**Background**

Builders of machine tools and robots need a motor to drive single axes. They want a brushless AC servo motor with a square flange and a keyed shaft that bolts to a gearbox or machine wall. We are an electric motor works. Our press delivers one part a stroke, and our winders lay coils by hand.

**Goals**

- 23 N m continuously at stall and 17 N m at 2,000 rpm (3.57 kW), in air up to 40 °C.
- 91 N m for a few seconds.
- No play between the measured rotor position and the shaft end.
- 1,000 N of side load at the middle of the shaft end, with 20,000 hours of bearing life at 2,000 rpm.
- Works cost under 600 euros, with tooling spread over five years.
- 2,000 motors a year.

**Constraints**

- Mounting to IEC FF165: spigot 130 j6, four M10 bolts on a 165 mm circle.
- Shaft end 28 j6 by 60 mm, with an 8 by 7 mm key and an M10 end thread.
- At most 165 mm wide, 350 mm long with the shaft end, and 215 mm high over the cable connections.
- At most 25 kg, with a thread for a standard M10 lifting eye.
- The customer's drive has a 300 V bus and gives 20 A continuously and 75 A for seconds. It reads a single-speed resolver (7 V, 10 kHz) and a normally closed temperature contact.
- The power cable is screened, four cores of 4 mm², 10 to 17 mm outside, with bare ends. The signal cable has a 12-pole M23 plug.
- Workshop dust and splashing coolant: IP54. The space at the shaft end is dry.

# The design

**How much rotor the torque needs**

The torque sets the size. I put eight poles of surface neodymium magnets on a rotor 74 mm across and 106 mm long. At a gap radius of 37.5 mm, 23 N m is a shear of 23 / (2π × 0.0375² × 0.106) = 25 kPa, and the peak is four times that. A slimmer rotor is tempting for its inertia. But torque goes with diameter squared, so at 60 mm the stack grows to 106 × (74/60)² = 161 mm, and the motor passes the 350 mm limit. I keep 74.

The stator is 135 mm outside and 76 mm in the bore, with 24 slots. Coils are laid by hand, so I choose a single layer: 12 coils instead of the 24 of a double layer. This winding cogs, so the magnets stand in four rows, each turned 3.75°, a quarter of a slot pitch. A glass band 0.4 mm thick holds them and leaves 0.6 mm of air.

The drive fixes the turns. With 20 turns a coil and four coils in series I estimate 0.178 Wb of flux linkage with cold magnets. At 2,000 rpm (838 rad/s electrical) that gives √3 × 838 × 0.178 = 258 V peak between lines. With 24 turns it would be 310 V, over the bus. With 16 turns the peak current would rise from about 66 A to 82 A, over the drive's 75 A. So 20 turns it is, of four 0.95 mm wires: 2.84 mm², or 5.9 A/mm² at the estimated 16.6 A for 23 N m warm. Epoxy poured round both winding heads carries their heat to the housing.

**Bolts that stand inside the square**

The M10 bolts sit 58 mm from the axis in both directions, inside any square that holds this stator. A round body that clears their 21 mm washer seats could be 144 mm across. That leaves a wall of 4.6 mm round the stack, with no room for screws through it. A 146 mm square with its four corners cut back 25.5 mm clears the bolts, keeps 5.6 mm of wall at the flats, and has room beside each recess for a 7 mm port.

That section is the same all along, so the housing is a sawn length of 6063 extrusion. Two A356 shields close it, clamped by four M6 screws 200 mm long. The shields have thick hubs and flanges, and at 2,000 a year a gravity die suits them. It asks for 1° of draft outside, 3° on the large cores, and 1.5 mm of stock on machined faces.

The screws are tightened to 5 N m only, about 4.2 kN each. Warm aluminium outgrows them and adds an estimated 4.4 kN, against a yield of 20.1 mm² × 640 MPa = 12.9 kN. At 10 N m nothing would be left. The clamping still holds the joint by friction: 4 × 4,200 N × 0.15 × 0.07 m = 176 N m against 91.

**One bore for stator and bearings**

With 0.6 mm of air the rotor must run true. Separate registers at each end would add their errors, so the housing is honed right through at 134.8 mm. The stack is shrunk in 0.2 mm tight, and both shields centre in the same bore on 5 mm registers, each with an O-ring.

The side load acts 48 mm ahead of the front bearing's middle, and the bearings stand 175.5 mm apart. The front one carries 1,000 × 223.5 / 175.5 = 1,273 N, say 1,300 N with the rotor's weight. A sealed 6206 rated at 19.5 kN lasts (19.5/1.3)³ million turns, or 28,000 hours at 2,000 rpm. The rear 6205 sees under 300 N. I locate the front bearing, so the shaft end stays put. When both warm by 80 K, the aluminium body outgrows the steel shaft by about 0.16 mm over the 175 mm between the bearings, so the rear bearing slides against a wave washer.

The shaft is C45. Under the output keyway a 24 mm circle remains. With 91 N m of torsion and 27 N m of bending it sees about 60 MPa. Tripled for the keyway's notch that is 180 MPa, under C45's fatigue limit of about 240 MPa. Two 4 mm keys drive the rotor core at about 53 MPa. Retaining compound takes out their play.

**Sheets, castings and the price**

The usual trick is to blank the rotor sheet from the stator's bore in one die. Our press gives one part a stroke, so each sheet gets its own die and strip, and the bore slug is scrap. One rotor sheet serves all four magnet rows: it has four keyways, and each pack uses another.

The power cable arrives with bare ends, so the motor needs a terminal box. Milling its frame from solid would start with a block of 102 × 88 × 36.5 mm, about 0.9 kg, and turn most of it into chips. The cost aim rules that out. Base, frame, lid and rear cover are pressure die castings in A380, with most walls and floors about 4 mm thick. The box stands on a milled pad on the rear shield and reaches forward over the housing with 1.5 mm of air, so the extrusion needs no pad.

**Getting the wires out**

The three phase leads leave the rear winding head through an edged window in the rear shield's web and rise through a grommet to a three-pole strip behind the M25 gland. The resolver's wires and those of three 140 °C switches, one a phase in series, rise through a second grommet, away from the power. They end in two plugs, wired on to the M23 receptacle. The earth core has its own stud in the bare pad. The resolver, a frameless size 21, sits behind the rear bearing, keyed to the shaft. Three clamps hold its stator, so it can be turned to zero.

**Putting it together**

The stator is welded, wound, shrunk into the hot housing and potted. The rotor is built, banded, magnetised and balanced. Front bearing and shield go on the shaft. Then the shaft is held between centres while the housing slides over it, because the magnets pull hard sideways. The rear shield follows with the leads threaded through, then tie screws, resolver, box and cover. For service, the lid opens the terminals and the cover opens the resolver, without disturbing the bearings.

**Check against the brief**

- 23 N m at stall: about 16.6 A warm, within 20 A. Current met on estimate; temperature at 40 °C to be tested.
- 17 N m at 2,000 rpm: about 265 V cold, under 300 V. To be tested, also for temperature at 40 °C.
- 91 N m peak: met on estimate with cold magnets, at 66 A. Warm magnets give about 85 N m at that current, so the warm peak is to be tested up to 75 A. The terminal strip is rated 57 A steadily and carries the peak for seconds only.
- No play: met. The resolver is keyed and clamped to the same shaft that carries the load.
- Side load and life: the bearing's fatigue life is met by calculation, at 28,000 hours against 20,000. The life of its grease when warm is to be tested.
- Size: met, at 146 of 165 mm wide, 314 of 350 long and 194 of 215 high.
- Mass: met on estimate, at about 19 kg of 25: sheets 7, winding and resin 3, shaft and magnets 3, aluminium 5, the rest 1. To be weighed.
- Lifting eye: met. The thread is 20 mm deep for a 17 mm shank, in the front shield's side, under a plug.
- Mounting, shaft end and cables: met, with a 130 j6 spigot, four holes for M10 bolts on 165 mm, and a 28 j6 by 60 mm end with 8 by 7 mm key and M10 thread. The gland (10 to 17 mm), 12-pole M23 receptacle, 7 V resolver and normally closed switches match too.
- IP54: to be tested. The front bearing's own seals close the shaft opening, so the motor must not face an oil-filled gearbox.
- Cost: not costed, so the 600 euros aren't shown. Parts, labour and tooling over 10,000 motors must be summed before release. The extruded housing and the die-cast box serve it.

Weak spots that stay open: at 100 °C the housing outgrows the stack by about 0.12 mm, so the smallest stack in the largest bore has no grip left. Then only the resin, bonded to stack and housing, keeps it from turning, and that is to be tested at the peak torque. Before release the stack's diameter needs closer limits, or the stack a pin. The front bearing is pressed on both rings, and I estimate only 0.013 mm of clearance left cold, even with C4. By the handbook limits the tightest pairing leaves none, so the outer seat must be loosened before release. The rear shield's web may hold some shrinkage, away from seats and threads; the first castings are to be sawn to see. The empty keyways unbalance the rotor, so it is drilled at both end plates.

design.py (build123d, millimetres) builds the pieces and their assembly, and ends with product, the parts list, where each made piece names the folder of its shop programs. Its other words: bodies: what moves as one, the first standing still; joins: how the copies of a body hold; joints: a tree, each at 0 in the pose drawn; cables: drawn only; order: each copy with the way it comes from, and how far; show: about six seconds of the product at work; in_place: wound, tied or threaded where it sits; yearly: how many are made in a year; spec: the ratings, loads, sizes and flows of such a product; drives: what moves each axis; tools: tool points with their payload; tolerances: datums, sizes and fits that matter, by piece. Part 1 of 3:

FILE: design.py
"""Brushless AC servo motor, 146 mm square flange, 23 N m, with resolver and terminal box."""
import functools
import math

from build123d import *

# Sizes along the motor count from the mounting face toward the rear; x is to the right as seen from the rear, y is up.

# Body
FRAME, FLAT, RECESS_R, EDGE_R = 146, 95, 14, 1  # square, flat between the corner recesses, their radius, outer edges
FRONT_L, HOUSING_L, REAR_L, COVER_L = 48, 153, 39, 12.5
SHIELD_DRAFT, DIE_DRAFT, CORE_DRAFT = 1, 0.7, 3  # degrees
STOCK = 1.5  # on the machined faces of the shields
LEAD_IN = 0.5
GASKET_T, GASKET_GAP, COVER_GASKET_INSET = 2, 1.3, 0.3  # sponge, free and squeezed by 35 %
FOOT_D, GASKET_HOLE = 6.8, 7  # a foot round each screw bears through the gasket and sets its squeeze
SLIDE_FIT = 0.02
HOUSING_Z = FRONT_L
REAR_Z = HOUSING_Z + HOUSING_L
COVER_Z = REAR_Z + REAR_L + GASKET_GAP

# Flange to IEC 60072 FF165: spigot 130 j6, four holes for M10
FLANGE_T, FLANGE_R, FLANGE_BLEND = 13.5, 12, 2.5
BOLT_CIRCLE, BOLT_HOLE = 165, 12
SPOT_D, SPOT_DEPTH = 21, 1  # seats for ISO 7089 M10 washers, cut down the recesses
SPIGOT_D, SPIGOT_H = 130, 3.5
DISH_D, DISH_FLOOR_D, DISH_Z, DISH_STEP = 104, 101, 1, 1
PLUG_D, PLUG_L, PLUG_Z = 10, 10, 16
PLUG_THREAD = 20  # takes the 17 long shank of a DIN 580 M10 lifting eye

# Registers, tie screws and dowels
STATOR_D, SHRINK_FIT = 135, 0.2  # the warm housing outgrows the stack by 0.1
REGISTER_D = STATOR_D - SHRINK_FIT  # one honed bore through the housing centres the stator and both shields
REGISTER_L, REGISTER_PLAY = 5, 0  # H6/h6; the shrunk-in stack spreads the housing's ends by 0.03, which is the play
RING_BORE, RING_CORD, RING_GROOVE_D, RING_GROOVE_W, RING_LAND = 132, 1.5, 132.5, 2.15, 1.5
LOBE_FAR, LOBE_NEAR, LOBE_HOLE, PORT_D = 64.5, 39.5, 6.6, 7
TIE_D, TIE_L, TIE_SEAT, TIE_THREAD, TIE_COUNTERBORE, TIE_WASHER_T = 6, 200, 31, 18, 11, 1.6
TIE_SPOTS = [(i * LOBE_FAR, j * LOBE_NEAR) for i, j in ((1, 1), (-1, -1), (-1, 1), (1, -1))]
COVER_SPOTS = [(y, x) for x, y in TIE_SPOTS]
DOWEL_D, DOWEL_L, DOWEL_OUT, DOWEL_AT, DOWEL_PLAY = 4, 10, 3, (30, -67), 0.1  # a register enters before its dowel does
DOWEL_DEPTH = DOWEL_L - DOWEL_OUT

# Bearings: bore, outside, width, inner shoulder, outer shoulder, ball
FRONT_BEARING = (30, 62, 16, 39, 55, 9.5)  # 6206
REAR_BEARING = (25, 52, 15, 33, 45, 7.9)  # 6205
FRONT_BEARING_Z = 10
FRONT_SEAT_FIT, FRONT_ENTRY_PLAY = 0.02, 0.2  # the N6 seat grips the located ring, which passes freely up to the groove
FRONT_SHIM = (50, 61.9, 0.2)  # picked so that the ring has no play behind its circlip
REAR_BEARING_Z = 186
BORE_CLIP_T, BORE_CLIP_GROOVE, BORE_CLIP_SLOT, BORE_CLIP_ANGLE = 2, 65, 2.15, 200  # DIN 472 62 x 2
SHAFT_CLIP_T, SHAFT_CLIP_GROOVE, SHAFT_CLIP_SLOT, SHAFT_CLIP_ANGLE = 1.5, 28.6, 1.6, 20  # DIN 471 30 x 1.5
WAVE_OD, WAVE_ID, WAVE_T, WAVE_H = 51.6, 43.5, 0.6, 2.4  # 4.8 high when free, it presses with 100 N
SHIM = (42, 52, 0.5)  # between the wave washer and the aluminium

# Inside of the shields
ROOM_D, ROOM_BLEND = 120, 3
FEED_PAD_D, FEED_PAD_R = 36, 48  # the front shield's four risers stand on pads in the dish, which the lathe takes off
FRONT_FLOOR, FRONT_HUB_D, FRONT_HUB_END, FRONT_LIP_D = 10, 78, 31, 55
RIB_COUNT, RIB_T, RIB_END, RIB_BLEND, PLUG_RIB_T = 8, 7, 27, 2, 20
REAR_HUB_D, REAR_LIP_D, WEB_FROM, WEB_TO, REAR_ROOM_D, REAR_SEAT_D = 68, 43, 2, 7, 115, 74
WINDOW_L, WINDOW_W, WINDOW_Y, EDGING_T, EDGING_LIP = 30, 12, 44.5, 1, 1.2  # for the winding's leads
PILOT_D, PILOT_L = 121, 3  # centres the cover
COVER_FLOOR, COVER_WALL, COVER_SEAT, COVER_COUNTERBORE = 3.5, 4, 7.5, 9
COVER_POCKET_D, COVER_POCKET_W, COVER_BOSS_D, COVER_CUP_D = 137, 64, 18, 10  # a boss presses the gasket round each tie screw's head
M4_CLEAR, M4_THREAD = 4.5, 10
TOOTHED_WASHER = (4.3, 8, 0.5)

# Stator: 24 slots, 12 coils over three slots each
SHEET_T, SHEETS = 0.5, 212
STACK_L = SHEET_T * SHEETS
STACK_Z = HOUSING_Z + (HOUSING_L - STACK_L) / 2
STATOR_BORE, SLOTS, TOOTH_W, SLOT_MOUTH, SLOT_TOP, SLOT_FLOOR, SLOT_R = 76, 24, 5.8, 3, 39.2, 58.5, 1
SEAMS, SEAM_R = 6, 1.5  # grooves for the welds
SLOT_PITCH = 360 / SLOTS
LINER_T, LINER_OUT, WEDGE_LEG, WEDGE_R = 0.3, 2.5, 4, 0.6  # the U-shaped wedge lies inside the liner's legs and laps them
COILS, COIL_IN, COIL_OUT = 12, SLOT_TOP + LINER_T, SLOT_FLOOR - LINER_T  # radii in the slot
COIL_TURNS, COIL_STRANDS, WIRE_D = 20, 4, 0.95  # turns of a coil, wires in hand, bare wire
HEAD_FROM, HEAD_IN, HEAD_R, HEAD_CORNER, HEAD_GAP, TAPE_T = 3, 41, 2, 9, 0.8, 0.3  # both heads; the gap between two coils holds their tapes
ARCH_OUT, ARCH_KNEE, ARCH_TO = 52, 8, 21.5  # the straight head: radius, and heights over the stack
BOW_OUT, BOW_LEG, BOW_TO = 64.5, 9.5, 15.5  # the head that is bent outward
ARCH_FROM, BOW_IN = BOW_LEG + HEAD_GAP, ARCH_OUT + HEAD_GAP
LACING_T, LACING_W, LACING_AT = 0.3, 7, 5.5
SWITCH_SIZE, SWITCH_R, SWITCH_COILS, SWITCH_OFFSET = (5, 14, 4), 55.2, (5, 9, 1), 10  # in its sleeve, on a bent head of each phase
LINK_D, LINK_TRACKS = 2, (42.5, 50.5, 46.5)  # the wires from coil to coil, and the radius at which each phase's lie
LINK_H, VALLEY_H, VALLEY_ANGLE = ARCH_TO + TAPE_T + LINK_D / 2, 20.6, 1.5  # a link on the straight heads, and in the valley between two of them
LEAD_Y = 46  # the phase leads pass the window outside the innermost link
POTTING_IN, POTTING_STEP, POTTING_RIM, POTTING_H = 38.5, 59, 18, 24  # 2.5 of resin over every head; its rim clears the registers
COIL_ANGLES = [k * 360 / COILS for k in range(COILS)]
SLOT_ANGLES = [(k + 0.5) * SLOT_PITCH for k in range(SLOTS)]
SWITCH_ANGLES = [COIL_ANGLES[k] + SWITCH_OFFSET for k in SWITCH_COILS]

# Shaft end to IEC 60072, 28 j6 x 60, key to DIN 6885 A in a P9 keyway, end thread M10 with a 90 degree countersink
END_D, END_L, END_CHAMFER = 28, 60, 1
KEY, KEY_DEPTH, KEY_FIT, KEY_Z, KEY_ANGLE = (8, 7, 50), 4, 0.03, -28, 50
END_THREAD_D, END_THREAD_L, END_CONE_D = 10, 22, 19
SEAT_FIT, RELIEF_W, RELIEF_H = 0.01, 1.5, 0.3  # k5 bearing seats, grinding reliefs
SHOULDER_D, SHOULDER_END, COLLAR_D, CORE_SEAT_D, REAR_SHOULDER_D, NECK_D = 37, 38, 44, 36, 31, 18
PLATE_SEAT_D = 38  # the front plate passes freely over the core's seat
CORE_KEY, CORE_KEY_DEPTH = (4, 4, 40), 2.5  # light keys, since each pack's other keyways stay empty and the rotor must balance
CORE_KEY_ZS = [STACK_Z + k * STACK_L / 4 for k in (1, 3)]  # each key takes two packs
TAIL_KEY, TAIL_KEY_DEPTH = (3, 3, 12), 1.8  # clocks the resolver to the poles
TAIL_THREAD_D, TAIL_PITCH, TAIL_RELIEF_D, TAIL_END = 12, 1, 10.5, 248.5

# Rotor: 8 poles in 4 rows, each row turned a quarter of a slot against cogging
CORE_D, CORE_PLAY, MAGNET_T, MAGNET_ARC, POLES, ROWS, BAND_T = 62, 0.06, 6, 40, 8, 4, 0.4
NIB_W, NIB_H, NIB_R = 2.6, 1, 0.3  # between the magnets
NIB_ANGLE = (MAGNET_ARC + 360 / POLES) / 2
ROW_SKEW = SLOT_PITCH / ROWS
ROW_TURN = 360 / ROWS + ROW_SKEW  # each row's pack sits on its key by another of its keyways
ROTOR_D = CORE_D + 2 * MAGNET_T
PLATE_T, PLATE_FIT = 6, 0.08

# Resolver, size 21
RESOLVER_D, RESOLVER_L, RESOLVER_BORE, RESOLVER_GAP_D = 52.4, 25.4, 12.7, 32
RESOLVER_PILOT_D, RESOLVER_PILOT_L, RESOLVER_RIM, RESOLVER_GROOVE_D, RESOLVER_GROOVE_W = 50.8, 1.6, 2.4, 50, 1.3
RESOLVER_HUB_D, RESOLVER_HUB_L, RESOLVER_HUB_OUT, RESOLVER_PILOT_DEPTH = 18, 25.8, 1.1, 2
RESOLVER_Z = REAR_Z + WEB_TO
RESOLVER_HUB_Z = RESOLVER_Z - RESOLVER_HUB_OUT
TAIL_KEY_Z = RESOLVER_HUB_Z + RESOLVER_HUB_L / 2
SPACER_T, NUT_AF, NUT_HEX, NUT_H = 1.2, 18, 10.8, 14.4
CLAMP_R, CLAMP_D, CLAMP_FOOT_D, CLAMP_LIP, CLAMP_HOLE, CLAMP_THREAD = 30, 9.6, 7, 1.1, 3.4, 9
CLAMP_FOOT_H = RESOLVER_RIM - 0.1  # lower than the rim, so that the lip bears first
CLAMP_SPOTS = [(CLAMP_R * math.cos(math.radians(a)), CLAMP_R * math.sin(math.radians(a))) for a in (30, 150, 270)]

# Terminal box; in its own pieces x is to the right as seen from the shaft, y to the rear, z up
BOX_W, BOX_L, BOX_H, BOX_R, BOX_Z = 102, 88, 36.5, 4, 195
BASE_T, BASE_INSET, LID_T = 4, 0.5, 3.5
BOX_WALL, BOX_FRONT_WALL, BOX_CORE_DRAFT, BOX_STOCK, POST_R, POST_INSET = 4, 7.5, 1.5, 0.8, 6.5, 7
POST_SPOTS = [(i * (BOX_W / 2 - POST_INSET), j * (BOX_L / 2 - POST_INSET)) for i in (-1, 1) for j in (-1, 1)]
RAIL_W, RAIL_L, RAIL_H, RAIL_PLAY = 2.5, 56, 3, 0.5
PAD_W, PAD_L, PAD_Y, PAD_Z, PAD_PITCH, PAD_THREAD = 70, 32, 73.2, 222, (56, 16), 12
PAD_AT = PAD_Z - BOX_Z
PAD_SPOTS = [(i * PAD_PITCH[0] / 2, j * PAD_PITCH[1] / 2) for i in (-1, 1) for j in (-1, 1)]
PASSAGES = [(-15, 16, 21), (16.5, 14, 18)]  # power and signal: x, hole, grommet's flange
PASSAGE_DEPTH, GROMMET_PANEL, GROMMET_LIP = 26, 1.5, 2
BASE_Y = PAD_Y + GASKET_GAP
FRAME_Y = BASE_Y + BASE_T + GASKET_GAP
LID_Y = FRAME_Y + BOX_H + GASKET_GAP
ENTRY_H, GLAND_X, SOCKET_X = 19.5, -22.5, 14.5
GLAND_D, GLAND_PITCH, GLAND_THREAD, GLAND_AF, GLAND_H, GLAND_HEX, GLAND_MOUTH, GLAND_NUT_ANGLE = 25, 1.5, 8, 29, 27, 4.5, 19, 20
SOCKET_D, SOCKET_H, SOCKET_FLANGE, SOCKET_FLANGE_T, SOCKET_PITCH, SOCKET_BORE = 22.8, 20, 25.5, 2.5, 19.8, 20  # M23 x 1
SOCKET_HOLE, SOCKET_TAIL, SOCKET_INSERT_H, SOCKET_THREAD = 20, 9, 10, 4.5  # the screws' holes are blind
SOCKET_SPOTS = [(i * SOCKET_PITCH / 2, j * SOCKET_PITCH / 2) for i in (-1, 1) for j in (-1, 1)]
PIN_SPOTS = [(r * math.sin(2 * math.pi * k / n), r * math.cos(2 * math.pi * k / n)) for r, n in ((6.5, 9), (2.4, 3)) for k in range(n)]
STRIP_AT, STRIP_POST_H, STRIP_POST_D, STRIP_THREAD = 4, 13, 7, 9  # in line with the gland, 29 behind the wall
STRIP_POLES, STRIP_PITCH, STRIP_W, STRIP_H, STRIP_HOLE, STRIP_TUBE, STRIP_BORE, STRIP_SCREW, STRIP_HEAD, STRIP_SY = 3, 13, 23, 20, 4.1, 7.3, 5, 4, 6.4, 6
STRIP_MID = 1.2 + STRIP_TUBE / 2
STRIP_BLOCK = STRIP_MID + STRIP_TUBE / 2 + 0.8
STRIP_SPOTS = [(GLAND_X + i * STRIP_PITCH / 2, STRIP_AT) for i in (-1, 1)]
POLE_X = [(k - (STRIP_POLES - 1) / 2) * STRIP_PITCH for k in range(STRIP_POLES)]
EARTH_AT, EARTH_HOLE, EARTH_THREAD, EARTH_WASHER_T = (1.5, 19), 10, 10, 1.6  # the earth stud stands on the rear shield, through base and gasket
EARTH_STUD_AF, EARTH_STUD_H, EARTH_STUD_TAIL = 8, 20, 8
LUG_T, LUG_TUBE, LUG_REACH = 1.7, 4.8, 15.75
COUPLERS, COUPLER_AT = [(14, 3), (30.5, 1)], -6  # resolver and thermal switches: x, pairs of poles
COUPLER_PITCH, COUPLER_L, COUPLER_H, COUPLER_WALL, COUPLER_DEPTH, COUPLER_LUG, COUPLER_LUG_T, COUPLER_PLUG_L = 2, 13, 7, 1, 6, 3.5, 2, 11
COUPLER_SPOTS = [(x + (pairs + 2) * COUPLER_PITCH / 2 + COUPLER_LUG, COUPLER_AT) for x, pairs in COUPLERS]

# Limits on the nominal diameters, under and over
END_LIMITS, SPIGOT_LIMITS = (-0.004, 0.009), (-0.011, 0.014)  # ISO 286 j6
SEAT_LIMITS, FRONT_SEAT_LIMITS = (0.002, 0.011), (-0.033, -0.014)  # ISO 286 k5 and N6
STATOR_LIMITS = (-0.06, 0.05)

PITCH = {2.5: 0.45, 3: 0.5, 4: 0.7, 5: 0.8, 6: 1, 10: 1.5, 12: 1.75}
TAP_DRILL = {2.5: 2.05, 3: 2.5, 4: 3.3, 5: 4.2, 6: 5, 10: 8.5}
UP, DOWN = (Align.CENTER, Align.CENTER, Align.MIN), (Align.CENTER, Align.CENTER, Align.MAX)


def tan(degrees):
    return math.tan(math.radians(degrees))


def drill_depth(d, thread):
    """Full-diameter depth of the tap drill under a thread of that length."""
    return thread + 3 * PITCH[d]


def turned(points, blend=0, blended=()):
    """A solid of revolution about z through (radius, z) points; the corners listed in blended are rounded."""
    with BuildPart() as solid:
        with BuildSketch(Plane.XZ) as section:
            Polygon(*points, align=None)
            if blend:
                fillet([v for v in section.vertices() if any(math.dist((v.X, v.Y), points[k]) < 1e-4 for k in blended)], blend)
        revolve(axis=Axis.Z)
    return solid.part


def tapped(d, thread):
    """The room of a blind tapped hole below z = 0."""
    r, depth = TAP_DRILL[d] / 2, drill_depth(d, thread)
    return turned([(0, 0), (d / 2, 0), (d / 2, -thread), (r, -thread), (r, -depth), (0, -depth - r * tan(20))])


def dowel_hole(d, depth):
    """The room of a chamfered blind hole below z = 0."""
    return turned([(0, 0), (d / 2 + 0.3, 0), (d / 2, -0.3), (d / 2, -depth), (0, -depth - d / 2 * tan(20))])


def countersunk(thickness):
    """The room of a cast hole for an ISO 10642 M4 screw, below z = 0."""
    r = M4_CLEAR / 2
    return turned([(0, 0), (4.5, 0), (r + 0.08, r - 4.42), (r, -thickness), (0, -thickness)])


def foot(way):
    """A gasket's stop on a face at z = 0, standing up (way 1) or down (-1)."""
    return turned([(0, 0), (FOOT_D / 2, 0), (FOOT_D / 2 - 0.05, way * GASKET_GAP), (0, way * GASKET_GAP)])


def body_outline(inset=0):
    """The square with its four corner recesses."""
    with BuildSketch() as outline:
        Rectangle(FRAME - 2 * inset, FRAME - 2 * inset)
        with GridLocations(FRAME + 20, FRAME + 20, 2, 2):
            side = FRAME + 20 - FLAT + 2 * inset
            RectangleRounded(side, side, RECESS_R + inset, mode=Mode.SUBTRACT)
        fillet([v for v in outline.vertices() if max(abs(v.X), abs(v.Y)) > FRAME / 2 - inset - 0.01], EDGE_R)
    return outline.sketch


def cast_boss(d, root, tip):
    """A spigot of diameter d as cast between the heights root and tip: with stock, draft and a blend at its root."""
    r, sunk = d / 2 + STOCK, root - math.copysign(1, tip - root)
    return turned([(0, sunk), (r + 2.2, sunk), (r + 2.2, root), (r + 0.2, root), (r, tip), (0, tip)], 1.5, (3,))


def register_profile():
    """(radius, height over the joint face) along a shield's register, from its tip to its root."""
    r, groove = (REGISTER_D - REGISTER_PLAY) / 2, RING_GROOVE_D / 2
    return [(r - LEAD_IN, REGISTER_L), (r, REGISTER_L - LEAD_IN), (r, RING_LAND + RING_GROOVE_W), (groove, RING_LAND + RING_GROOVE_W),
            (groove, RING_LAND), (r, RING_LAND), (r, 0)]


# ---------------------------------------------------------------- shields, housing, cover

@functools.cache
def front_shield_casting():
    top, room, hub, lean = FRONT_L + REGISTER_L + STOCK, ROOM_D / 2, FRONT_HUB_D / 2, tan(CORE_DRAFT)
    with BuildPart() as recess:
        with BuildSketch(Plane.XY.offset(top)):
            side = FRAME + 20 - FLAT + 2 * (top - FLANGE_T) * tan(SHIELD_DRAFT)
            RectangleRounded(side, side, RECESS_R)
        extrude(amount=FLANGE_T - top, taper=SHIELD_DRAFT)
        fillet(recess.faces().sort_by(Axis.Z)[0].edges(), FLANGE_BLEND)
    with BuildPart() as ribs:
        for k in range(RIB_COUNT):
            with BuildPart(mode=Mode.PRIVATE) as rib:
                with BuildSketch(Plane.XY.offset(FRONT_FLOOR - 1)):
                    with Locations((room - 10, 0)):
                        Rectangle(30, PLUG_RIB_T if k == RIB_COUNT / 2 else RIB_T)
                extrude(amount=RIB_END - FRONT_FLOOR + 1, taper=CORE_DRAFT)
                fillet(rib.edges().group_by(Axis.Z)[-1].filter_by(Axis.X), 2)
            add(rib.part, rotation=(0, 0, k * 360 / RIB_COUNT))
    with BuildPart() as room_core:
        add(turned([(0, FRONT_HUB_END), (hub, FRONT_HUB_END), (hub + lean * (FRONT_HUB_END - FRONT_FLOOR), FRONT_FLOOR),
                    (room - lean * (top - FRONT_FLOOR) / 2, FRONT_FLOOR), (room + lean * (top - FRONT_FLOOR) / 2, top), (0, top)], ROOM_BLEND, (1, 2, 3)))
        add(ribs.part, mode=Mode.SUBTRACT)
        fillet(room_core.edges(Select.NEW), RIB_BLEND)
    face = -SPIGOT_H - STOCK
    with BuildPart() as dish_core:
        with BuildSketch(Plane.XY.offset(face)) as mouth:
            Circle(DISH_FLOOR_D / 2 - STOCK)
            with PolarLocations(FEED_PAD_R, 4, 45):
                Circle(FEED_PAD_D / 2, mode=Mode.SUBTRACT)
            fillet(mouth.vertices(), ROOM_BLEND)
        extrude(amount=SPIGOT_H + DISH_Z, taper=2 * CORE_DRAFT)
        fillet(dish_core.edges().group_by(Axis.Z)[-1], STOCK)
    with BuildPart() as casting:
        for reach in (FRONT_L + STOCK - FLANGE_T, -FLANGE_T - STOCK):
            with BuildSketch(Plane.XY.offset(FLANGE_T)):
                RectangleRounded(FRAME, FRAME, FLANGE_R)
            extrude(amount=reach, taper=SHIELD_DRAFT)
        with GridLocations(FRAME + 20, FRAME + 20, 2, 2):
            add(recess.part, mode=Mode.SUBTRACT)
        add(cast_boss(SPIGOT_D, -STOCK, -SPIGOT_H - STOCK))
        add(cast_boss(REGISTER_D, FRONT_L + STOCK, top))
        add(room_core.part, mode=Mode.SUBTRACT)
        bore, lip, seat = FRONT_BEARING[1] / 2 - STOCK, FRONT_LIP_D / 2 - STOCK, FRONT_BEARING_Z + FRONT_BEARING[2] - STOCK
        add(dish_core.part, mode=Mode.SUBTRACT)
        add(turned([(0, face), (bore, face), (bore - 0.9, seat), (lip, seat), (lip - 0.3, FRONT_HUB_END), (0, FRONT_HUB_END)], 1.5, (2,)), mode=Mode.SUBTRACT)
    return casting.part


def front_bore():
    """(radius, z) from the spigot's face inward: the dish with its step, the entry, the bearing seat and its lip."""
    dish, floor, groove = DISH_D / 2, DISH_FLOOR_D / 2, FRONT_BEARING_Z - BORE_CLIP_T
    entry, seat, end = (FRONT_BEARING[1] + FRONT_ENTRY_PLAY) / 2, (FRONT_BEARING[1] - FRONT_SEAT_FIT) / 2, FRONT_BEARING_Z + FRONT_BEARING[2] + FRONT_SHIM[2]
    return [(dish + 0.3, -SPIGOT_H), (dish, 0.3 - SPIGOT_H), (dish, DISH_Z - DISH_STEP), (floor, DISH_Z - DISH_STEP), (floor, DISH_Z), (entry + LEAD_IN, DISH_Z),
            (entry, DISH_Z + LEAD_IN), (entry, groove + 1), (seat, groove + BORE_CLIP_SLOT + LEAD_IN), (seat, end), (FRONT_LIP_D / 2, end), (FRONT_LIP_D / 2, FRONT_HUB_END + 1)]


def make_front_shield():
    spigot = SPIGOT_D / 2
    with BuildPart() as shield:
        add(front_shield_casting())
        add(turned([(0, -10), (FRAME, -10), (FRAME, 0), (spigot, 0), (spigot, LEAD_IN - SPIGOT_H), (spigot - LEAD_IN, -SPIGOT_H), (0, -SPIGOT_H)]), mode=Mode.SUBTRACT)
        add(turned([(0, -SPIGOT_H), *front_bore(), (0, FRONT_HUB_END + 1)]), mode=Mode.SUBTRACT)
        with Locations((0, 0, FRONT_BEARING_Z - BORE_CLIP_T)):
            Cylinder(BORE_CLIP_GROOVE / 2, BORE_CLIP_SLOT, align=UP, mode=Mode.SUBTRACT)
        add(turned([(0, FRONT_L + REGISTER_L), *[(r, FRONT_L + h) for r, h in register_profile()], (FRAME, FRONT_L), (FRAME, FRONT_L + 10), (0, FRONT_L + 10)]), mode=Mode.SUBTRACT)
        with PolarLocations(BOLT_CIRCLE / 2, 4, 45):
            Cylinder(BOLT_HOLE / 2, FLANGE_T, align=UP, mode=Mode.SUBTRACT)
            with Locations((0, 0, FLANGE_T - SPOT_DEPTH)):
                Cylinder(SPOT_D / 2, FRONT_L, align=UP, mode=Mode.SUBTRACT)
        with Locations(*[(x, y, FRONT_L) for x, y in TIE_SPOTS]):
            add(tapped(TIE_D, TIE_THREAD), mode=Mode.SUBTRACT)
        with Locations((*DOWEL_AT, FRONT_L)):
            add(dowel_hole(DOWEL_D + DOWEL_PLAY, DOWEL_OUT + 2), mode=Mode.SUBTRACT)
        with Locations(Location((-FRAME / 2, 0, PLUG_Z), (0, -90, 0))):
            add(tapped(PLUG_D, PLUG_THREAD), mode=Mode.SUBTRACT)
    return shield.part


def housing_bore():
    """(radius, z) through the housing: one plain bore, with a lead-in for the stack and the O-rings at each end."""
    r = REGISTER_D / 2
    return [(r + LEAD_IN, 0), (r, 2 * LEAD_IN), (r, HOUSING_L - 2 * LEAD_IN), (r + LEAD_IN, HOUSING_L)]


def make_housing():
    with BuildPart() as housing:
        with BuildSketch():
            add(body_outline())
            with Locations(*TIE_SPOTS, *COVER_SPOTS):
                Circle(PORT_D / 2, mode=Mode.SUBTRACT)
        extrude(amount=HOUSING_L)
        add(turned([(0, 0), *housing_bore(), (0, HOUSING_L)]), mode=Mode.SUBTRACT)
        with Locations(Location((*DOWEL_AT, 0), (180, 0, 0)), Location((*DOWEL_AT, HOUSING_L))):
            add(dowel_hole(DOWEL_D, DOWEL_DEPTH + 1), mode=Mode.SUBTRACT)
    return housing.part


@functools.cache
def rear_shield_casting():
    top, tip, lean = REAR_L + STOCK, -REGISTER_L - STOCK, tan(CORE_DRAFT)
    nose, hub, room = REAR_BEARING_Z - REAR_Z - STOCK, REAR_HUB_D / 2, REAR_ROOM_D / 2
    with BuildPart() as casting:
        with BuildSketch(Plane.XY.offset(top)):
            add(body_outline())
        extrude(amount=-top - STOCK, taper=SHIELD_DRAFT)
        with BuildSketch(Plane.XY.offset(top)):  # pad for the terminal box
            with Locations((0, PAD_Y + STOCK - 5)):
                Rectangle(PAD_W + 1, 10)
        extrude(amount=PAD_Z - PAD_L / 2 - REAR_Z - top, taper=SHIELD_DRAFT)
        add(cast_boss(REGISTER_D, -STOCK, tip))
        add(turned([(0, tip), (hub + lean * (tip - nose), tip), (hub, nose), (0, nose)]))
        add(turned([(hub + lean * (tip - nose), tip), (hub + lean * (WEB_FROM - nose), WEB_FROM), (ROOM_D / 2 + 1, WEB_FROM),
                    (ROOM_D / 2 + 1 + lean * (WEB_FROM - tip), tip)], ROOM_BLEND, (1, 2)), mode=Mode.SUBTRACT)
        bore, lip, floor = REAR_BEARING[1] / 2 - STOCK, REAR_LIP_D / 2 - STOCK, WEB_TO + STOCK
        add(turned([(0, nose), (bore, nose), (bore - 0.7, WEB_FROM - 1), (lip, WEB_FROM - 1), (lip - 0.4, floor), (room, floor),
                    (room + lean * (top - floor), top), (0, top)], ROOM_BLEND, (2, 5)), mode=Mode.SUBTRACT)
    return casting.part


def make_rear_shield():
    nose, bore, lip, pilot = REAR_BEARING_Z - REAR_Z, (REAR_BEARING[1] + SLIDE_FIT) / 2, REAR_LIP_D / 2, (RESOLVER_PILOT_D + SLIDE_FIT) / 2
    spring_seat, pilot_floor = nose + REAR_BEARING[2] + WAVE_H + SHIM[2], WEB_TO - RESOLVER_PILOT_DEPTH
    with BuildPart() as shield:
        add(rear_shield_casting())
        add(turned([(ROOM_D / 2, -REGISTER_L), *[(r, -h) for r, h in register_profile()], (FRAME, 0), (FRAME, -10), (ROOM_D / 2, -10)]), mode=Mode.SUBTRACT)
        add(turned([(0, nose - 3), (REAR_HUB_D, nose - 3), (REAR_HUB_D, nose), (bore + LEAD_IN, nose), (bore, nose + LEAD_IN), (bore, spring_seat), (lip, spring_seat),
                    (lip, pilot_floor), (pilot, pilot_floor), (pilot, WEB_TO - 0.3), (pilot + 0.3, WEB_TO), (REAR_SEAT_D / 2, WEB_TO), (REAR_SEAT_D / 2, REAR_L - PILOT_L),
                    (PILOT_D / 2, REAR_L - PILOT_L), (PILOT_D / 2, REAR_L - LEAD_IN), (PILOT_D / 2 + LEAD_IN, REAR_L), (FRAME, REAR_L), (FRAME, REAR_L + 3), (0, REAR_L + 3)]), mode=Mode.SUBTRACT)
        with Locations((0, PAD_Y + 5, REAR_L / 2)):
            Box(FLAT, 10, 2 * REAR_L, mode=Mode.SUBTRACT)
        with Locations(*TIE_SPOTS):
            Cylinder(LOBE_HOLE / 2, REAR_L, align=UP, mode=Mode.SUBTRACT)
        with Locations(*[(x, y, TIE_SEAT) for x, y in TIE_SPOTS]):
            Cylinder(TIE_COUNTERBORE / 2, REAR_L, align=UP, mode=Mode.SUBTRACT)
        with Locations(*[(x, y, REAR_L) for x, y in COVER_SPOTS]):
            add(tapped(4, M4_THREAD), mode=Mode.SUBTRACT)
        with Locations(*[(x, y, WEB_TO) for x, y in CLAMP_SPOTS]):
            add(tapped(3, CLAMP_THREAD), mode=Mode.SUBTRACT)
        with BuildSketch(Plane.XY.offset(WEB_FROM - 1)):
            with Locations((0, WINDOW_Y)):
                SlotOverall(WINDOW_L, WINDOW_W)
        extrude(amount=REAR_L, mode=Mode.SUBTRACT)
        with Locations(Location((*DOWEL_AT, 0), (180, 0, 0))):
            add(dowel_hole(DOWEL_D + DOWEL_PLAY, DOWEL_OUT + 2), mode=Mode.SUBTRACT)
        with Locations(Plane((0, PAD_Y, PAD_Z - REAR_Z), x_dir=(-1, 0, 0), z_dir=(0, 1, 0))):
            with Locations(*PAD_SPOTS):
                add(tapped(4, PAD_THREAD), mode=Mode.SUBTRACT)
            with Locations((EARTH_AT[0], EARTH_AT[1] - PAD_AT)):
                add(tapped(5, EARTH_THREAD), mode=Mode.SUBTRACT)
            for x, hole, _ in PASSAGES:
                with Locations((x, 0)):
                    Cylinder(hole / 2, PASSAGE_DEPTH, align=DOWN, mode=Mode.SUBTRACT)
    return shield.part


def make_rear_cover():
    depth, lip = COVER_L - COVER_FLOOR, GASKET_GAP + PILOT_L - 1
    with BuildPart() as cover:
        with BuildSketch():
            add(body_outline())
        extrude(amount=COVER_L, taper=DIE_DRAFT)
        with BuildSketch():
            Circle(COVER_POCKET_D / 2)
            for turn in (0, 90):
                RectangleRounded(FRAME - 2 * COVER_WALL, COVER_POCKET_W, 3, rotation=turn)
            with Locations(*TIE_SPOTS):
                Circle(COVER_BOSS_D / 2, mode=Mode.SUBTRACT)
                Circle(COVER_CUP_D / 2)
        extrude(amount=depth, taper=CORE_DRAFT, mode=Mode.SUBTRACT)
        r = PILOT_D / 2 - 0.2
        add(turned([(r - 3.5, depth + 1), (r - 3, -lip), (r - 0.6, -lip), (r - 0.1, LEAD_IN - lip), (r + 0.4, depth + 1)]))  # pilot
        fillet(cover.edges().filter_by_position(Axis.Z, depth - 0.01, depth + 0.01), 1)
        with Locations(*COVER_SPOTS):
            add(foot(-1))
            add(turned([(0, -GASKET_GAP), (M4_CLEAR / 2 + 0.15, -GASKET_GAP), (M4_CLEAR / 2 - 0.05, COVER_SEAT), (COVER_COUNTERBORE / 2, COVER_SEAT),
                        (COVER_COUNTERBORE / 2 + 0.25, COVER_L), (0, COVER_L)]), mode=Mode.SUBTRACT)
    return cover.part


def make_window_edging():
    """Edge strip round the rear shield's window, over both faces of the web."""
    web = WEB_TO + STOCK - WEB_FROM
    with BuildPart() as edging:
        for start, height, grow in ((-EDGING_T, EDGING_T, EDGING_LIP), (0, web, 0), (web, EDGING_T, EDGING_LIP)):
            with BuildSketch(Plane.XY.offset(start)):
                SlotOverall(WINDOW_L + 2 * grow, WINDOW_W + 2 * grow)
                SlotOverall(WINDOW_L - 2 * EDGING_T, WINDOW_W - 2 * EDGING_T, mode=Mode.SUBTRACT)
            extrude(amount=height)
        with Locations((0, -WINDOW_W / 2)):  # where its two ends meet
            Box(1, WINDOW_W, 4 * web, mode=Mode.SUBTRACT)
    return edging.part


def make_cover_gasket():
    with BuildPart() as gasket:
        with BuildSketch():
            add(body_outline(COVER_GASKET_INSET))
            Circle(PILOT_D / 2 + 0.5, mode=Mode.SUBTRACT)
            with Locations(*COVER_SPOTS):
                Circle(GASKET_HOLE / 2, mode=Mode.SUBTRACT)
        extrude(amount=GASKET_T)
    return gasket.part


# ---------------------------------------------------------------- stator

def slot_half(x, inset=0):
    """Half the width of a slot between parallel teeth, x from the axis."""
    return x * tan(SLOT_PITCH / 2) - (TOOTH_W / 2 + inset) / math.cos(math.radians(SLOT_PITCH / 2))


def slot_shape(top, inset=0):
    with BuildSketch() as shape:
        floor = SLOT_FLOOR - inset
        Polygon((top, -slot_half(top, inset)), (floor, -slot_half(floor, inset)), (floor, slot_half(floor, inset)), (top, slot_half(top, inset)), align=None)
        fillet(shape.vertices().group_by(Axis.X)[-1], SLOT_R - inset)
    return shape.sketch


def make_stator_lamination():
    with BuildPart() as lamination:
        with BuildSketch():
            Circle(STATOR_D / 2)
            Circle(STATOR_BORE / 2, mode=Mode.SUBTRACT)
            with PolarLocations(0, SLOTS, SLOT_PITCH / 2):
                add(slot_shape(SLOT_TOP), mode=Mode.SUBTRACT)
            with PolarLocations(SLOT_TOP, SLOTS, SLOT_PITCH / 2):
                Rectangle(4, SLOT_MOUTH, mode=Mode.SUBTRACT)
            with PolarLocations(STATOR_D / 2, SEAMS):
                Circle(SEAM_R, mode=Mode.SUBTRACT)
        extrude(amount=SHEET_T)
    return lamination.part


def make_slot_liner():
    with BuildPart() as liner:
        with BuildSketch():
            add(slot_shape(SLOT_TOP + LINER_T))
            add(slot_shape(SLOT_TOP, LINER_T), mode=Mode.SUBTRACT)
        extrude(amount=STACK_L + 2 * LINER_OUT)
    return liner.part


def wedge_shape():
    """The section of the U that closes a slot's mouth."""
    with BuildSketch() as shape:
        for layer, mode in enumerate((Mode.ADD, Mode.SUBTRACT)):
            top, end, inset = SLOT_TOP + layer * LINER_T, SLOT_TOP + WEDGE_LEG + layer, (1 + layer) * LINER_T
            with BuildSketch(mode=mode) as side:
                Polygon((top, -slot_half(top, inset)), (end, -slot_half(end, inset)), (end, slot_half(end, inset)), (top, slot_half(top, inset)), align=None)
                fillet(side.vertices().group_by(Axis.X)[0], WEDGE_R - layer * LINER_T)
    return shape.sketch


def make_slot_wedge():
    with BuildPart() as wedge:
        extrude(wedge_shape(), amount=STACK_L + 2 * LINER_OUT)
    return wedge.part


def coil_sector(angle, offset):
    """The sector between two lines that run beside the middles of two teeth."""
    half = [x * tan(angle) + offset / math.cos(math.radians(angle)) for x in (25, 70)]
    with BuildSketch() as sector:
        Polygon((25, -half[0]), (70, -half[1]), (70, half[1]), (25, half[0]), align=None)
    return sector.sketch


def grown(points, by):
    """An anticlockwise polygon with each side moved outward."""
    normals = [Vector(b[1] - a[1], a[0] - b[0]).normalized() for a, b in zip(points, points[1:] + points[:1])]
    return [tuple(Vector(point) + (m + n) * (by / (1 + m.dot(n))))[:2] for point, m, n in zip(points, normals[-1:] + normals, normals)]


def coil_head(bent, grow=0):
    """A head over the stack's face at z = 0: straight, arching over two slots, or bent outward behind its neighbours' legs. grow: with its tape."""
    side, top = HEAD_GAP / 2 - grow, BOW_TO if bent else ARCH_TO
    radial = lambda e: e.geom_type == GeomType.LINE and abs(e.tangent_at(0).X) > 0.5
    root = [(HEAD_IN, HEAD_FROM + 2), (COIL_IN, HEAD_FROM)]
    arch = [*root, (COIL_OUT, HEAD_FROM), (ARCH_OUT, ARCH_KNEE), (ARCH_OUT, ARCH_TO), (HEAD_IN, ARCH_TO)]
    bow = [*root, (BOW_OUT, HEAD_FROM), (BOW_OUT, BOW_TO), (BOW_IN, BOW_TO), (BOW_IN, BOW_LEG), (HEAD_IN + 3, BOW_LEG)]
    with BuildPart() as window:
        with BuildSketch():
            add(coil_sector(SLOT_PITCH, side))
        extrude(amount=ARCH_TO if bent else ARCH_FROM - grow)
        if bent:
            add(turned(grown([(HEAD_IN - 5, 1), (COIL_OUT, 1), *arch[2:5], (HEAD_IN - 5, ARCH_TO)], HEAD_GAP - grow)), mode=Mode.INTERSECT)
        else:
            fillet(window.edges().group_by(Axis.Z)[-1].filter_by(radial), 1 - grow)
    with BuildPart() as head:
        with BuildSketch(Plane.XY.offset(-HEAD_CORNER)):
            add(coil_sector(2 * SLOT_PITCH, -side))
        extrude(amount=HEAD_CORNER + top + grow + 0.5)
        fillet(head.edges().group_by(Axis.Z)[-1].filter_by(radial), HEAD_CORNER + grow)
        add(turned(grown(bow if bent else arch, grow), HEAD_R + grow, (2, 3, 4) if bent else (4, 5)), rotation=(0, 0, 180), mode=Mode.INTERSECT)
        add(window.part, mode=Mode.SUBTRACT)
    return head.part


def coil_side():
    """The section that a slot leaves between its liner and its wedge."""
    with BuildSketch() as side:
        add(slot_shape(COIL_IN + WEDGE_R, LINER_T))
        add(wedge_shape(), mode=Mode.SUBTRACT)
    return side.sketch


def coil_body(grow):
    with BuildPart() as coil:
        with BuildSketch():
            with PolarLocations(0, 2, -1.5 * SLOT_PITCH, 6 * SLOT_PITCH):
                add(coil_side())
        extrude(amount=STACK_L / 2 + HEAD_FROM, both=True)
        for bent in (False, True):
            with Locations(Rot(180 * bent, 0, 0) * Pos(0, 0, STACK_L / 2)):
                add(coil_head(bent, grow))
    return coil.part


def make_coil():
    # The coil's turns are drawn as their bundle
    return coil_body(0)


def make_head_tape():
    """The phase insulation: both heads of a coil, wrapped from the liners' ends on."""
    with BuildPart() as tape:
        add(coil_body(TAPE_T))
        add(coil_body(0), mode=Mode.SUBTRACT)
    return tape.part


def sleeve(bore, outside, length):
    with BuildPart() as ring:
        with BuildSketch():
            Circle(outside / 2)
            Circle(bore / 2, mode=Mode.SUBTRACT)
        extrude(amount=length)
    return ring.part


def make_lacing():
    return sleeve(2 * (BOW_OUT + TAPE_T), 2 * (BOW_OUT + TAPE_T + LACING_T), LACING_W)


def make_potting():
    """The resin round one end of the winding: it insulates the heads from the shields and carries their heat to the housing."""
    r = REGISTER_D / 2
    with BuildPart() as resin:
        add(turned([(POTTING_IN, 0), (r, 0), (r, POTTING_RIM), (POTTING_STEP, POTTING_RIM), (POTTING_STEP, POTTING_H), (POTTING_IN + 1, POTTING_H), (POTTING_IN, POTTING_H - 3)]))
        with BuildSketch():
            with PolarLocations(0, SLOTS, SLOT_PITCH / 2):
                add(slot_shape(SLOT_TOP))
        extrude(amount=HEAD_FROM - TAPE_T, mode=Mode.SUBTRACT)
        add([coil_head(k % 2, TAPE_T).rotate(Axis.Z, a) for k, a in enumerate(COIL_ANGLES)], mode=Mode.SUBTRACT)
        with Locations((0, 0, LACING_AT)):
            add(make_lacing(), mode=Mode.SUBTRACT)
    return resin.part


def make_rear_potting():
    # It is poured round the links and leads too, whose channels aren't drawn
    with BuildPart() as resin:
        add(make_potting())
        with Locations(*[Rot(0, 0, a) * Pos(SWITCH_R, 0, BOW_TO + TAPE_T) for a in SWITCH_ANGLES]):
            add(make_thermal_switch(), mode=Mode.SUBTRACT)
    return resin.part


def make_thermal_switch():
    with BuildPart() as switch:
        Box(*SWITCH_SIZE, align=UP)
        fillet(switch.edges().filter_by(Axis.Y), 0.8)
    return switch.part


# ---------------------------------------------------------------- rotor

def shaft_steps():
    """(diameter, from, to, ground) along the shaft."""
    front, rear = FRONT_BEARING_Z + FRONT_BEARING[2], REAR_BEARING_Z + REAR_BEARING[2]
    core_from, core_to, tail = STACK_Z - PLATE_T, STACK_Z + STACK_L + PLATE_T, RESOLVER_HUB_Z + RESOLVER_HUB_L - 1
    return [(END_D, -END_L, 0, True), (FRONT_BEARING[0] + SEAT_FIT, 0, front, True), (SHOULDER_D, front, SHOULDER_END, False), (COLLAR_D, SHOULDER_END, core_from, False),
            (PLATE_SEAT_D, core_from, STACK_Z - LEAD_IN, True), (CORE_SEAT_D, STACK_Z - LEAD_IN, core_to + LEAD_IN, True),
            (REAR_SHOULDER_D, core_to + LEAD_IN, REAR_BEARING_Z, False), (REAR_BEARING[0] + SEAT_FIT, REAR_BEARING_Z, rear + LEAD_IN, True),
            (NECK_D, rear + LEAD_IN, RESOLVER_HUB_Z, False), (RESOLVER_BORE - 0.02, RESOLVER_HUB_Z, tail, True), (TAIL_THREAD_D, tail, TAIL_END, False)]


def shaft_grooves():
    """(diameter, from, width): circlip groove, grinding reliefs, thread relief."""
    steps = shaft_steps()
    return [(SHAFT_CLIP_GROOVE, FRONT_BEARING_Z - SHAFT_CLIP_SLOT, SHAFT_CLIP_SLOT), (FRONT_BEARING[0] - 2 * RELIEF_H, steps[1][2] - RELIEF_W, RELIEF_W),
            *[(round(steps[k][0], 1) - 2 * RELIEF_H, steps[k][1], RELIEF_W) for k in (4, 5, 7, 9)], (TAIL_RELIEF_D, steps[-1][1], 2 * TAIL_PITCH)]


def shaft_profile(stock=0):
    """(radius, z) from the drive end to the tail, with that stock on the ground seats; each step has a chamfer on its outer edge."""
    steps, points = [(d + 2 * stock * ground, start, end) for d, start, end, ground in shaft_steps()], []
    for k, (d, start, end) in enumerate(steps):
        c = END_CHAMFER if k == 0 else 0.7 if k == len(steps) - 1 else 0.2 if d < NECK_D else LEAD_IN
        c = c + stock * shaft_steps()[k][3] if k < len(steps) - 2 else c
        points += [(d / 2 - c, start), (d / 2, start + c)] if k == 0 or d > steps[k - 1][0] else [(d / 2, start)]
        points += [(d / 2, end - c), (d / 2 - c, end)] if k == len(steps) - 1 or d > steps[k + 1][0] else [(d / 2, end)]
    return points


def shaft_keyways():
    """(width, length, middle, diameter of its seat, depth) of the output keyway, the core's two and the resolver's."""
    return [(KEY[0] - KEY_FIT, KEY[2], KEY_Z, END_D, KEY_DEPTH), *[(CORE_KEY[0], CORE_KEY[2], z, CORE_SEAT_D, CORE_KEY_DEPTH) for z in CORE_KEY_ZS],
            (TAIL_KEY[0] - KEY_FIT, TAIL_KEY[2], TAIL_KEY_Z, RESOLVER_BORE - 0.02, TAIL_KEY_DEPTH)]


def make_shaft():
    with BuildPart() as shaft:
        add(turned([(0, -END_L), *shaft_profile(), (0, TAIL_END)]))
        for d, start, width in shaft_grooves():
            with Locations((0, 0, start)):
                add(sleeve(d, COLLAR_D + 2, width), mode=Mode.SUBTRACT)
        with Locations(Location((0, 0, -END_L), (180, 0, 0))):
            add(tapped(END_THREAD_D, END_THREAD_L), mode=Mode.SUBTRACT)
            Cone(0, END_CONE_D / 2, END_CONE_D / 2, align=DOWN, mode=Mode.SUBTRACT)
        with Locations((0, 0, TAIL_END)):
            Cone(0, 2, 2 / tan(30), align=DOWN, mode=Mode.SUBTRACT)  # centre for turning and grinding
        for width, length, z, d, depth in shaft_keyways():
            with BuildSketch(Plane((0, d / 2 - depth, z), x_dir=(0, 0, 1), z_dir=(0, 1, 0))):
                SlotOverall(length, width)
            extrude(amount=10, mode=Mode.SUBTRACT)
    return shaft.part


def core_keyway():
    """Width of the notch in a rotor lamination, and its height over the axis."""
    return CORE_KEY[0] + 0.04, CORE_SEAT_D / 2 - CORE_KEY_DEPTH + CORE_KEY[1] + 0.3

def make_rotor_lamination():
    with BuildPart() as lamination:
        with BuildSketch() as sheet:
            Circle(CORE_D / 2)
            with PolarLocations(CORE_D / 2, POLES, NIB_ANGLE):
                Rectangle(2 * NIB_H, NIB_W)
            fillet(sheet.vertices(), NIB_R)
            Circle((CORE_SEAT_D + CORE_PLAY) / 2, mode=Mode.SUBTRACT)
            with Locations(*[Rot(0, 0, -row * ROW_TURN) for row in range(ROWS)]):
                RectangleRounded(*core_keyway(), 0.3, align=(Align.CENTER, Align.MIN), mode=Mode.SUBTRACT)
        extrude(amount=SHEET_T)
    return lamination.part


def make_balancing_plate(seat=CORE_SEAT_D):
    bore, r, c = (seat - PLATE_FIT) / 2, ROTOR_D / 2, LEAD_IN
    return turned([(bore + c, 0), (r - c, 0), (r, c), (r, PLATE_T - c), (r - c, PLATE_T), (bore + c, PLATE_T), (bore, PLATE_T - c), (bore, c)])


def make_front_plate():
    return make_balancing_plate(PLATE_SEAT_D)


def make_magnet():
    with BuildPart() as magnet:
        with BuildSketch(Plane.XZ):
            with Locations((CORE_D / 2 + 0.03, 0.05)):  # room for the glue
                Rectangle(MAGNET_T - 0.03, STACK_L / ROWS - 0.1, align=Align.MIN)
        revolve(axis=Axis.Z, revolution_arc=MAGNET_ARC)
        chamfer(magnet.edges().filter_by(Axis.Z), NIB_R)
    return magnet.part


def make_band():
    return sleeve(ROTOR_D, ROTOR_D + 2 * BAND_T, STACK_L + PLATE_T)


def make_key(width, height, length):
    with BuildPart() as key:
        with BuildSketch():
            SlotOverall(length, width)
        extrude(amount=height)
        chamfer(key.faces().sort_by(Axis.Z)[0].edges() + key.faces().sort_by(Axis.Z)[-1].edges(), 0.3)
    return key.part


def make_bearing_ring(size, outer):
    bore, outside, width, inner_shoulder, outer_shoulder, ball = size
    with BuildPart() as ring:
        add(sleeve(outer_shoulder, outside, width) if outer else sleeve(bore, inner_shoulder, width))
        fillet(ring.edges().filter_by(GeomType.CIRCLE).filter_by(lambda e: abs(2 * e.radius - (outside if outer else bore)) < 0.01), 0.6)
        with Locations((0, 0, width / 2)):
            Torus((inner_shoulder + outer_shoulder) / 4, ball / 2 + (0.03 if outer else 0), mode=Mode.SUBTRACT)
    return ring.part


def make_bearing_balls(size):
    _, _, width, inner_shoulder, outer_shoulder, ball = size
    pitch = (inner_shoulder + outer_shoulder) / 2
    with BuildPart() as balls:
        with Locations((0, 0, width / 2 - 1)):
            add(sleeve(pitch - 3, pitch + 3, 2))
        with Locations((0, 0, width / 2)):
            with PolarLocations(pitch / 2, 9):
                Sphere(ball / 2 - 0.01)
    return balls.part


def make_bearing_seal(size):
    return sleeve(size[3] + 0.06, size[4], 1.5)


def make_shaft_circlip():
    inner, lug, back, hole, wide, gap = SHAFT_CLIP_GROOVE / 2, 5, 3.5, 2, 4, 4.2
    across = gap / 2 + wide / 2
    with BuildPart() as ring:
        with BuildSketch() as flat:
            with Locations((0, 0.2 * back)):
                Circle(inner + 0.8 * back)
            with Locations((-across, -0.6 * inner), (across, -0.6 * inner)):
                Rectangle(wide, inner + lug, align=(Align.CENTER, Align.MAX))
            Circle(inner + lug, mode=Mode.INTERSECT)
            Circle(inner, mode=Mode.SUBTRACT)
            Rectangle(gap, inner + 2 * lug, align=(Align.CENTER, Align.MAX), mode=Mode.SUBTRACT)
            fillet(flat.vertices(), 0.15 * back)
            down = math.sqrt((inner + lug - hole) ** 2 - across**2)
            with Locations((-across, -down), (across, -down)):
                Circle(hole / 2, mode=Mode.SUBTRACT)
        extrude(amount=SHAFT_CLIP_T)
    return ring.part


def make_bore_circlip():
    outer, lug, back, hole, gap = BORE_CLIP_GROOVE / 2, 7.3, 5.5, 2.5, 8.1
    reach, across = outer - lug + hole, gap / 2 + hole
    turn = math.asin(across / reach)
    with BuildPart() as ring:
        with BuildSketch() as flat:
            Circle(outer + back)
            with Locations((0, -0.2 * back)):
                Circle(outer - 0.8 * back, mode=Mode.SUBTRACT)
            with Locations(Location((0, 0, 0), (0, 0, math.degrees(turn)))):
                with Locations((-gap / 4, -outer)):
                    Rectangle(2 * hole + gap / 2, 2 * lug)
            mirror(about=Plane.YZ)
            Circle(outer, mode=Mode.INTERSECT)
            Rectangle(gap, 2 * outer, align=(Align.CENTER, Align.MAX), mode=Mode.SUBTRACT)
            fillet(flat.vertices(), 0.2 * back)
            with Locations(*[(side * across, -reach * math.cos(turn)) for side in (-1, 1)]):
                Circle(hole / 2, mode=Mode.SUBTRACT)
        extrude(amount=BORE_CLIP_T)
    return ring.part


def make_wave_washer():
    wave, turns = (WAVE_H - WAVE_T) / 2, [math.radians(10 * k) for k in range(36)]
    rims = [Edge.make_spline([(d / 2 * math.cos(a), d / 2 * math.sin(a), wave + wave * math.cos(3 * a)) for a in turns], periodic=True) for d in (WAVE_ID, WAVE_OD)]
    with BuildPart() as washer:
        extrude(Face.make_surface_from_curves(*rims), amount=WAVE_T, dir=(0, 0, 1))
    return washer.part


# ---------------------------------------------------------------- resolver

def make_resolver_stator():
    r, groove, bore, end = RESOLVER_D / 2, RESOLVER_GROOVE_D / 2, RESOLVER_GAP_D / 2 + 0.3, RESOLVER_L - RESOLVER_PILOT_L
    return turned([(bore, -RESOLVER_PILOT_L), (RESOLVER_PILOT_D / 2, -RESOLVER_PILOT_L), (RESOLVER_PILOT_D / 2, 0), (r, 0), (r, RESOLVER_RIM), (groove, RESOLVER_RIM),
                   (groove, RESOLVER_RIM + RESOLVER_GROOVE_W), (r, RESOLVER_RIM + RESOLVER_GROOVE_W), (r, end), (bore, end)])


def make_resolver_rotor():
    bore, hub, r, end = RESOLVER_BORE / 2, RESOLVER_HUB_D / 2, RESOLVER_GAP_D / 2, RESOLVER_HUB_L
    with BuildPart() as rotor:
        add(turned([(bore + 0.3, 0), (hub, 0), (hub, 1.5), (r, 1.5), (r, end - 1.5), (hub, end - 1.5), (hub, end), (bore + 0.3, end), (bore, end - 0.3), (bore, 0.3)]))
        Box(TAIL_KEY[0] + 0.02, bore - TAIL_KEY_DEPTH + TAIL_KEY[1] + 0.2, end, align=(Align.CENTER, Align.MIN, Align.MIN), mode=Mode.SUBTRACT)
    return rotor.part


def make_resolver_spacer():
    return sleeve(TAIL_THREAD_D + 0.1, RESOLVER_HUB_D, SPACER_T)


def make_resolver_clamp():
    """A servo-mount cleat: its lip bears on the resolver's rim, and its screw rocks it onto its heel."""
    hole, heel, r = CLAMP_HOLE / 2, CLAMP_FOOT_D / 2, CLAMP_D / 2
    return turned([(hole, 0), (heel, 0), (heel, CLAMP_FOOT_H), (r, CLAMP_FOOT_H), (r, CLAMP_FOOT_H + CLAMP_LIP), (hole, CLAMP_FOOT_H + CLAMP_LIP)])


# ---------------------------------------------------------------- terminal box

def box_opening_corners():
    """(x, y, radius) round the inside of the box frame at its foot, between the corner posts."""
    side, post_x, post_y = BOX_W / 2 - BOX_WALL, BOX_W / 2 - POST_INSET - POST_R, BOX_L / 2 - POST_INSET - POST_R
    right = [(post_x, BOX_FRONT_WALL - BOX_L / 2, 1.5), (post_x, -post_y, 3), (side, -post_y, 2), (side, post_y, 2), (post_x, post_y, 3), (post_x, BOX_L / 2 - BOX_WALL, 2)]
    return right + [(-x, y, r) for x, y, r in right[::-1]]


def box_opening():
    with BuildSketch() as opening:
        Polygon(*[corner[:2] for corner in box_opening_corners()], align=None)
        for x, y, r in box_opening_corners():
            fillet(opening.vertices().sort_by_distance((x, y))[0], r)
    return opening.sketch


@functools.cache
def box_frame_casting():
    with BuildPart() as core:
        extrude(box_opening(), amount=BOX_H)
        draft(core.faces().filter_by(Axis.Z, reverse=True), Plane.XY, BOX_CORE_DRAFT)
    with BuildPart() as casting:
        with BuildSketch():
            with Locations((0, -BOX_STOCK / 2)):
                RectangleRounded(BOX_W, BOX_L + BOX_STOCK, BOX_R)
        extrude(amount=BOX_H, taper=DIE_DRAFT)
        add(core.part, mode=Mode.SUBTRACT)
        with Locations(*POST_SPOTS):  # cored from both halves of the die
            add(turned([(0, 0), (1.6, 0), (1.15, BOX_H / 2), (1.6, BOX_H), (0, BOX_H)]), mode=Mode.SUBTRACT)
    return casting.part


def make_box_frame():
    with BuildPart() as frame:
        add(box_frame_casting())
        with Locations(Plane.XZ.offset(BOX_L / 2)):
            Box(2 * BOX_W, 4 * BOX_H, 5, align=UP, mode=Mode.SUBTRACT)
            with Locations((GLAND_X, ENTRY_H)):
                Cylinder(GLAND_D / 2, 10, align=DOWN, mode=Mode.SUBTRACT)
            with Locations((SOCKET_X, ENTRY_H)):
                Cylinder(SOCKET_HOLE / 2, 10, align=DOWN, mode=Mode.SUBTRACT)
                with Locations(*SOCKET_SPOTS):
                    add(tapped(2.5, SOCKET_THREAD), mode=Mode.SUBTRACT)
        with Locations(*[Location((x, y, BOX_H)) for x, y in POST_SPOTS], *[Location((x, y, 0), (180, 0, 0)) for x, y in POST_SPOTS]):
            add(tapped(4, M4_THREAD), mode=Mode.SUBTRACT)
    return frame.part


def rails(height_in_frame):
    """Two ribs that centre the base or the lid in the frame."""
    x = BOX_W / 2 - BOX_WALL - height_in_frame * tan(BOX_CORE_DRAFT) - RAIL_PLAY - RAIL_W / 2
    with BuildSketch() as pair:
        with GridLocations(2 * x, 0, 2, 1):
            RectangleRounded(RAIL_W, RAIL_L, 1)
    return pair.sketch


@functools.cache
def box_base_casting():
    with BuildPart() as base:
        with BuildSketch():
            RectangleRounded(BOX_W - 2 * BASE_INSET, BOX_L - 2 * BASE_INSET, BOX_R - BASE_INSET)
        extrude(amount=BASE_T, taper=2)
        with BuildSketch(Plane.XY.offset(BASE_T)):
            add(rails(0))
        extrude(amount=RAIL_H, taper=10)
        with Locations(*[(x, y, BASE_T) for x, y in STRIP_SPOTS + COUPLER_SPOTS]):
            Cone(STRIP_POST_D / 2 + STRIP_POST_H * tan(2), STRIP_POST_D / 2, STRIP_POST_H, align=UP)
        fillet(base.faces().filter_by(Axis.Z).sort_by(SortBy.AREA)[-2].inner_wires().edges(), 0.6)
        with Locations(EARTH_AT):
            Cone(EARTH_HOLE / 2 + BASE_T * tan(CORE_DRAFT), EARTH_HOLE / 2, BASE_T, align=UP, mode=Mode.SUBTRACT)
        with Locations(*[(x, y, BASE_T) for x, y in POST_SPOTS]):
            add(foot(1))
        with Locations(*[Location((x, y, 0), (180, 0, 0)) for x, y in POST_SPOTS]):
            add(countersunk(BASE_T + GASKET_GAP), mode=Mode.SUBTRACT)
        with Locations(*[(x, PAD_AT + y) for x, y in PAD_SPOTS]):
            add(foot(-1))
            add(turned([(0, -GASKET_GAP), (M4_CLEAR / 2 + 0.1, -GASKET_GAP), (M4_CLEAR / 2, BASE_T), (0, BASE_T)]), mode=Mode.SUBTRACT)
        for x, hole, flange in PASSAGES:
            with Locations((x, PAD_AT)):
                panel = BASE_T - GROMMET_PANEL
                add(turned([(0, 0), (flange / 2 + 1, 0), (flange / 2 + 0.7, panel), (hole / 2 + 0.08, panel), (hole / 2, BASE_T), (0, BASE_T)], 0.8, (2,)), mode=Mode.SUBTRACT)
    return base.part


def make_box_base():
    with BuildPart() as base:
        add(box_base_casting())
        with Locations(*[(x, y, BASE_T + STRIP_POST_H) for x, y in STRIP_SPOTS + COUPLER_SPOTS]):
            add(tapped(3, STRIP_THREAD), mode=Mode.SUBTRACT)
    return base.part


def make_box_lid():
    with BuildPart() as lid:
        with BuildSketch():
            RectangleRounded(BOX_W, BOX_L, BOX_R)
        extrude(amount=LID_T, taper=2)
        fillet(lid.edges().group_by(Axis.Z)[-1], 0.8)
        with BuildSketch():
            add(rails(BOX_H))
        extrude(amount=-RAIL_H, taper=10)
        fillet(lid.faces().filter_by(Axis.Z).sort_by(Axis.Z)[-2].inner_wires().edges(), 0.6)
        with Locations(*POST_SPOTS):
            add(foot(-1))
            with Locations((0, 0, LID_T)):
                add(countersunk(LID_T + GASKET_GAP), mode=Mode.SUBTRACT)
    return lid.part


def make_box_gasket():
    with BuildPart() as gasket:
        with BuildSketch():
            RectangleRounded(BOX_W - 2 * BASE_INSET, BOX_L - 2 * BASE_INSET, BOX_R)
            add(box_opening(), mode=Mode.SUBTRACT)
            with Locations(*POST_SPOTS):
                Circle(GASKET_HOLE / 2, mode=Mode.SUBTRACT)
        extrude(amount=GASKET_T)
    return gasket.part


def make_pad_gasket():
    with BuildPart() as gasket:
        with BuildSketch():
            RectangleRounded(PAD_W, PAD_L, 2)
            with Locations(*PAD_SPOTS):
                Circle(GASKET_HOLE / 2, mode=Mode.SUBTRACT)
            for x, hole, _ in PASSAGES:
                with Locations((x, 0)):
                    Circle(hole / 2 + 0.5, mode=Mode.SUBTRACT)
            with Locations((EARTH_AT[0], EARTH_AT[1] - PAD_AT)):
                Circle(EARTH_HOLE / 2, mode=Mode.SUBTRACT)
        extrude(amount=GASKET_T)
    return gasket.part


def make_grommet(hole, flange, bore):
    with BuildPart() as grommet:
        with Locations((0, 0, GROMMET_LIP / 2), (0, 0, -GROMMET_PANEL - GROMMET_LIP / 2)):
            Cylinder(flange / 2, GROMMET_LIP)
        fillet(grommet.edges(), 0.4 * GROMMET_LIP)
        Cylinder(hole / 2, GROMMET_PANEL, align=DOWN)
        Cylinder(bore / 2, 10, mode=Mode.SUBTRACT)
    return grommet.part


def hexagon(across, height):
    """A hexagon from z = 0 with both edges chamfered."""
    with BuildPart() as prism:
        Cylinder(0.575 * across, height, align=UP)
        chamfer(prism.edges().filter_by(GeomType.CIRCLE), 0.04 * across, 0.03 * across)
        with BuildSketch():
            RegularPolygon(across / 2, 6, major_radius=False)
        extrude(amount=height, mode=Mode.INTERSECT)
    return prism.part
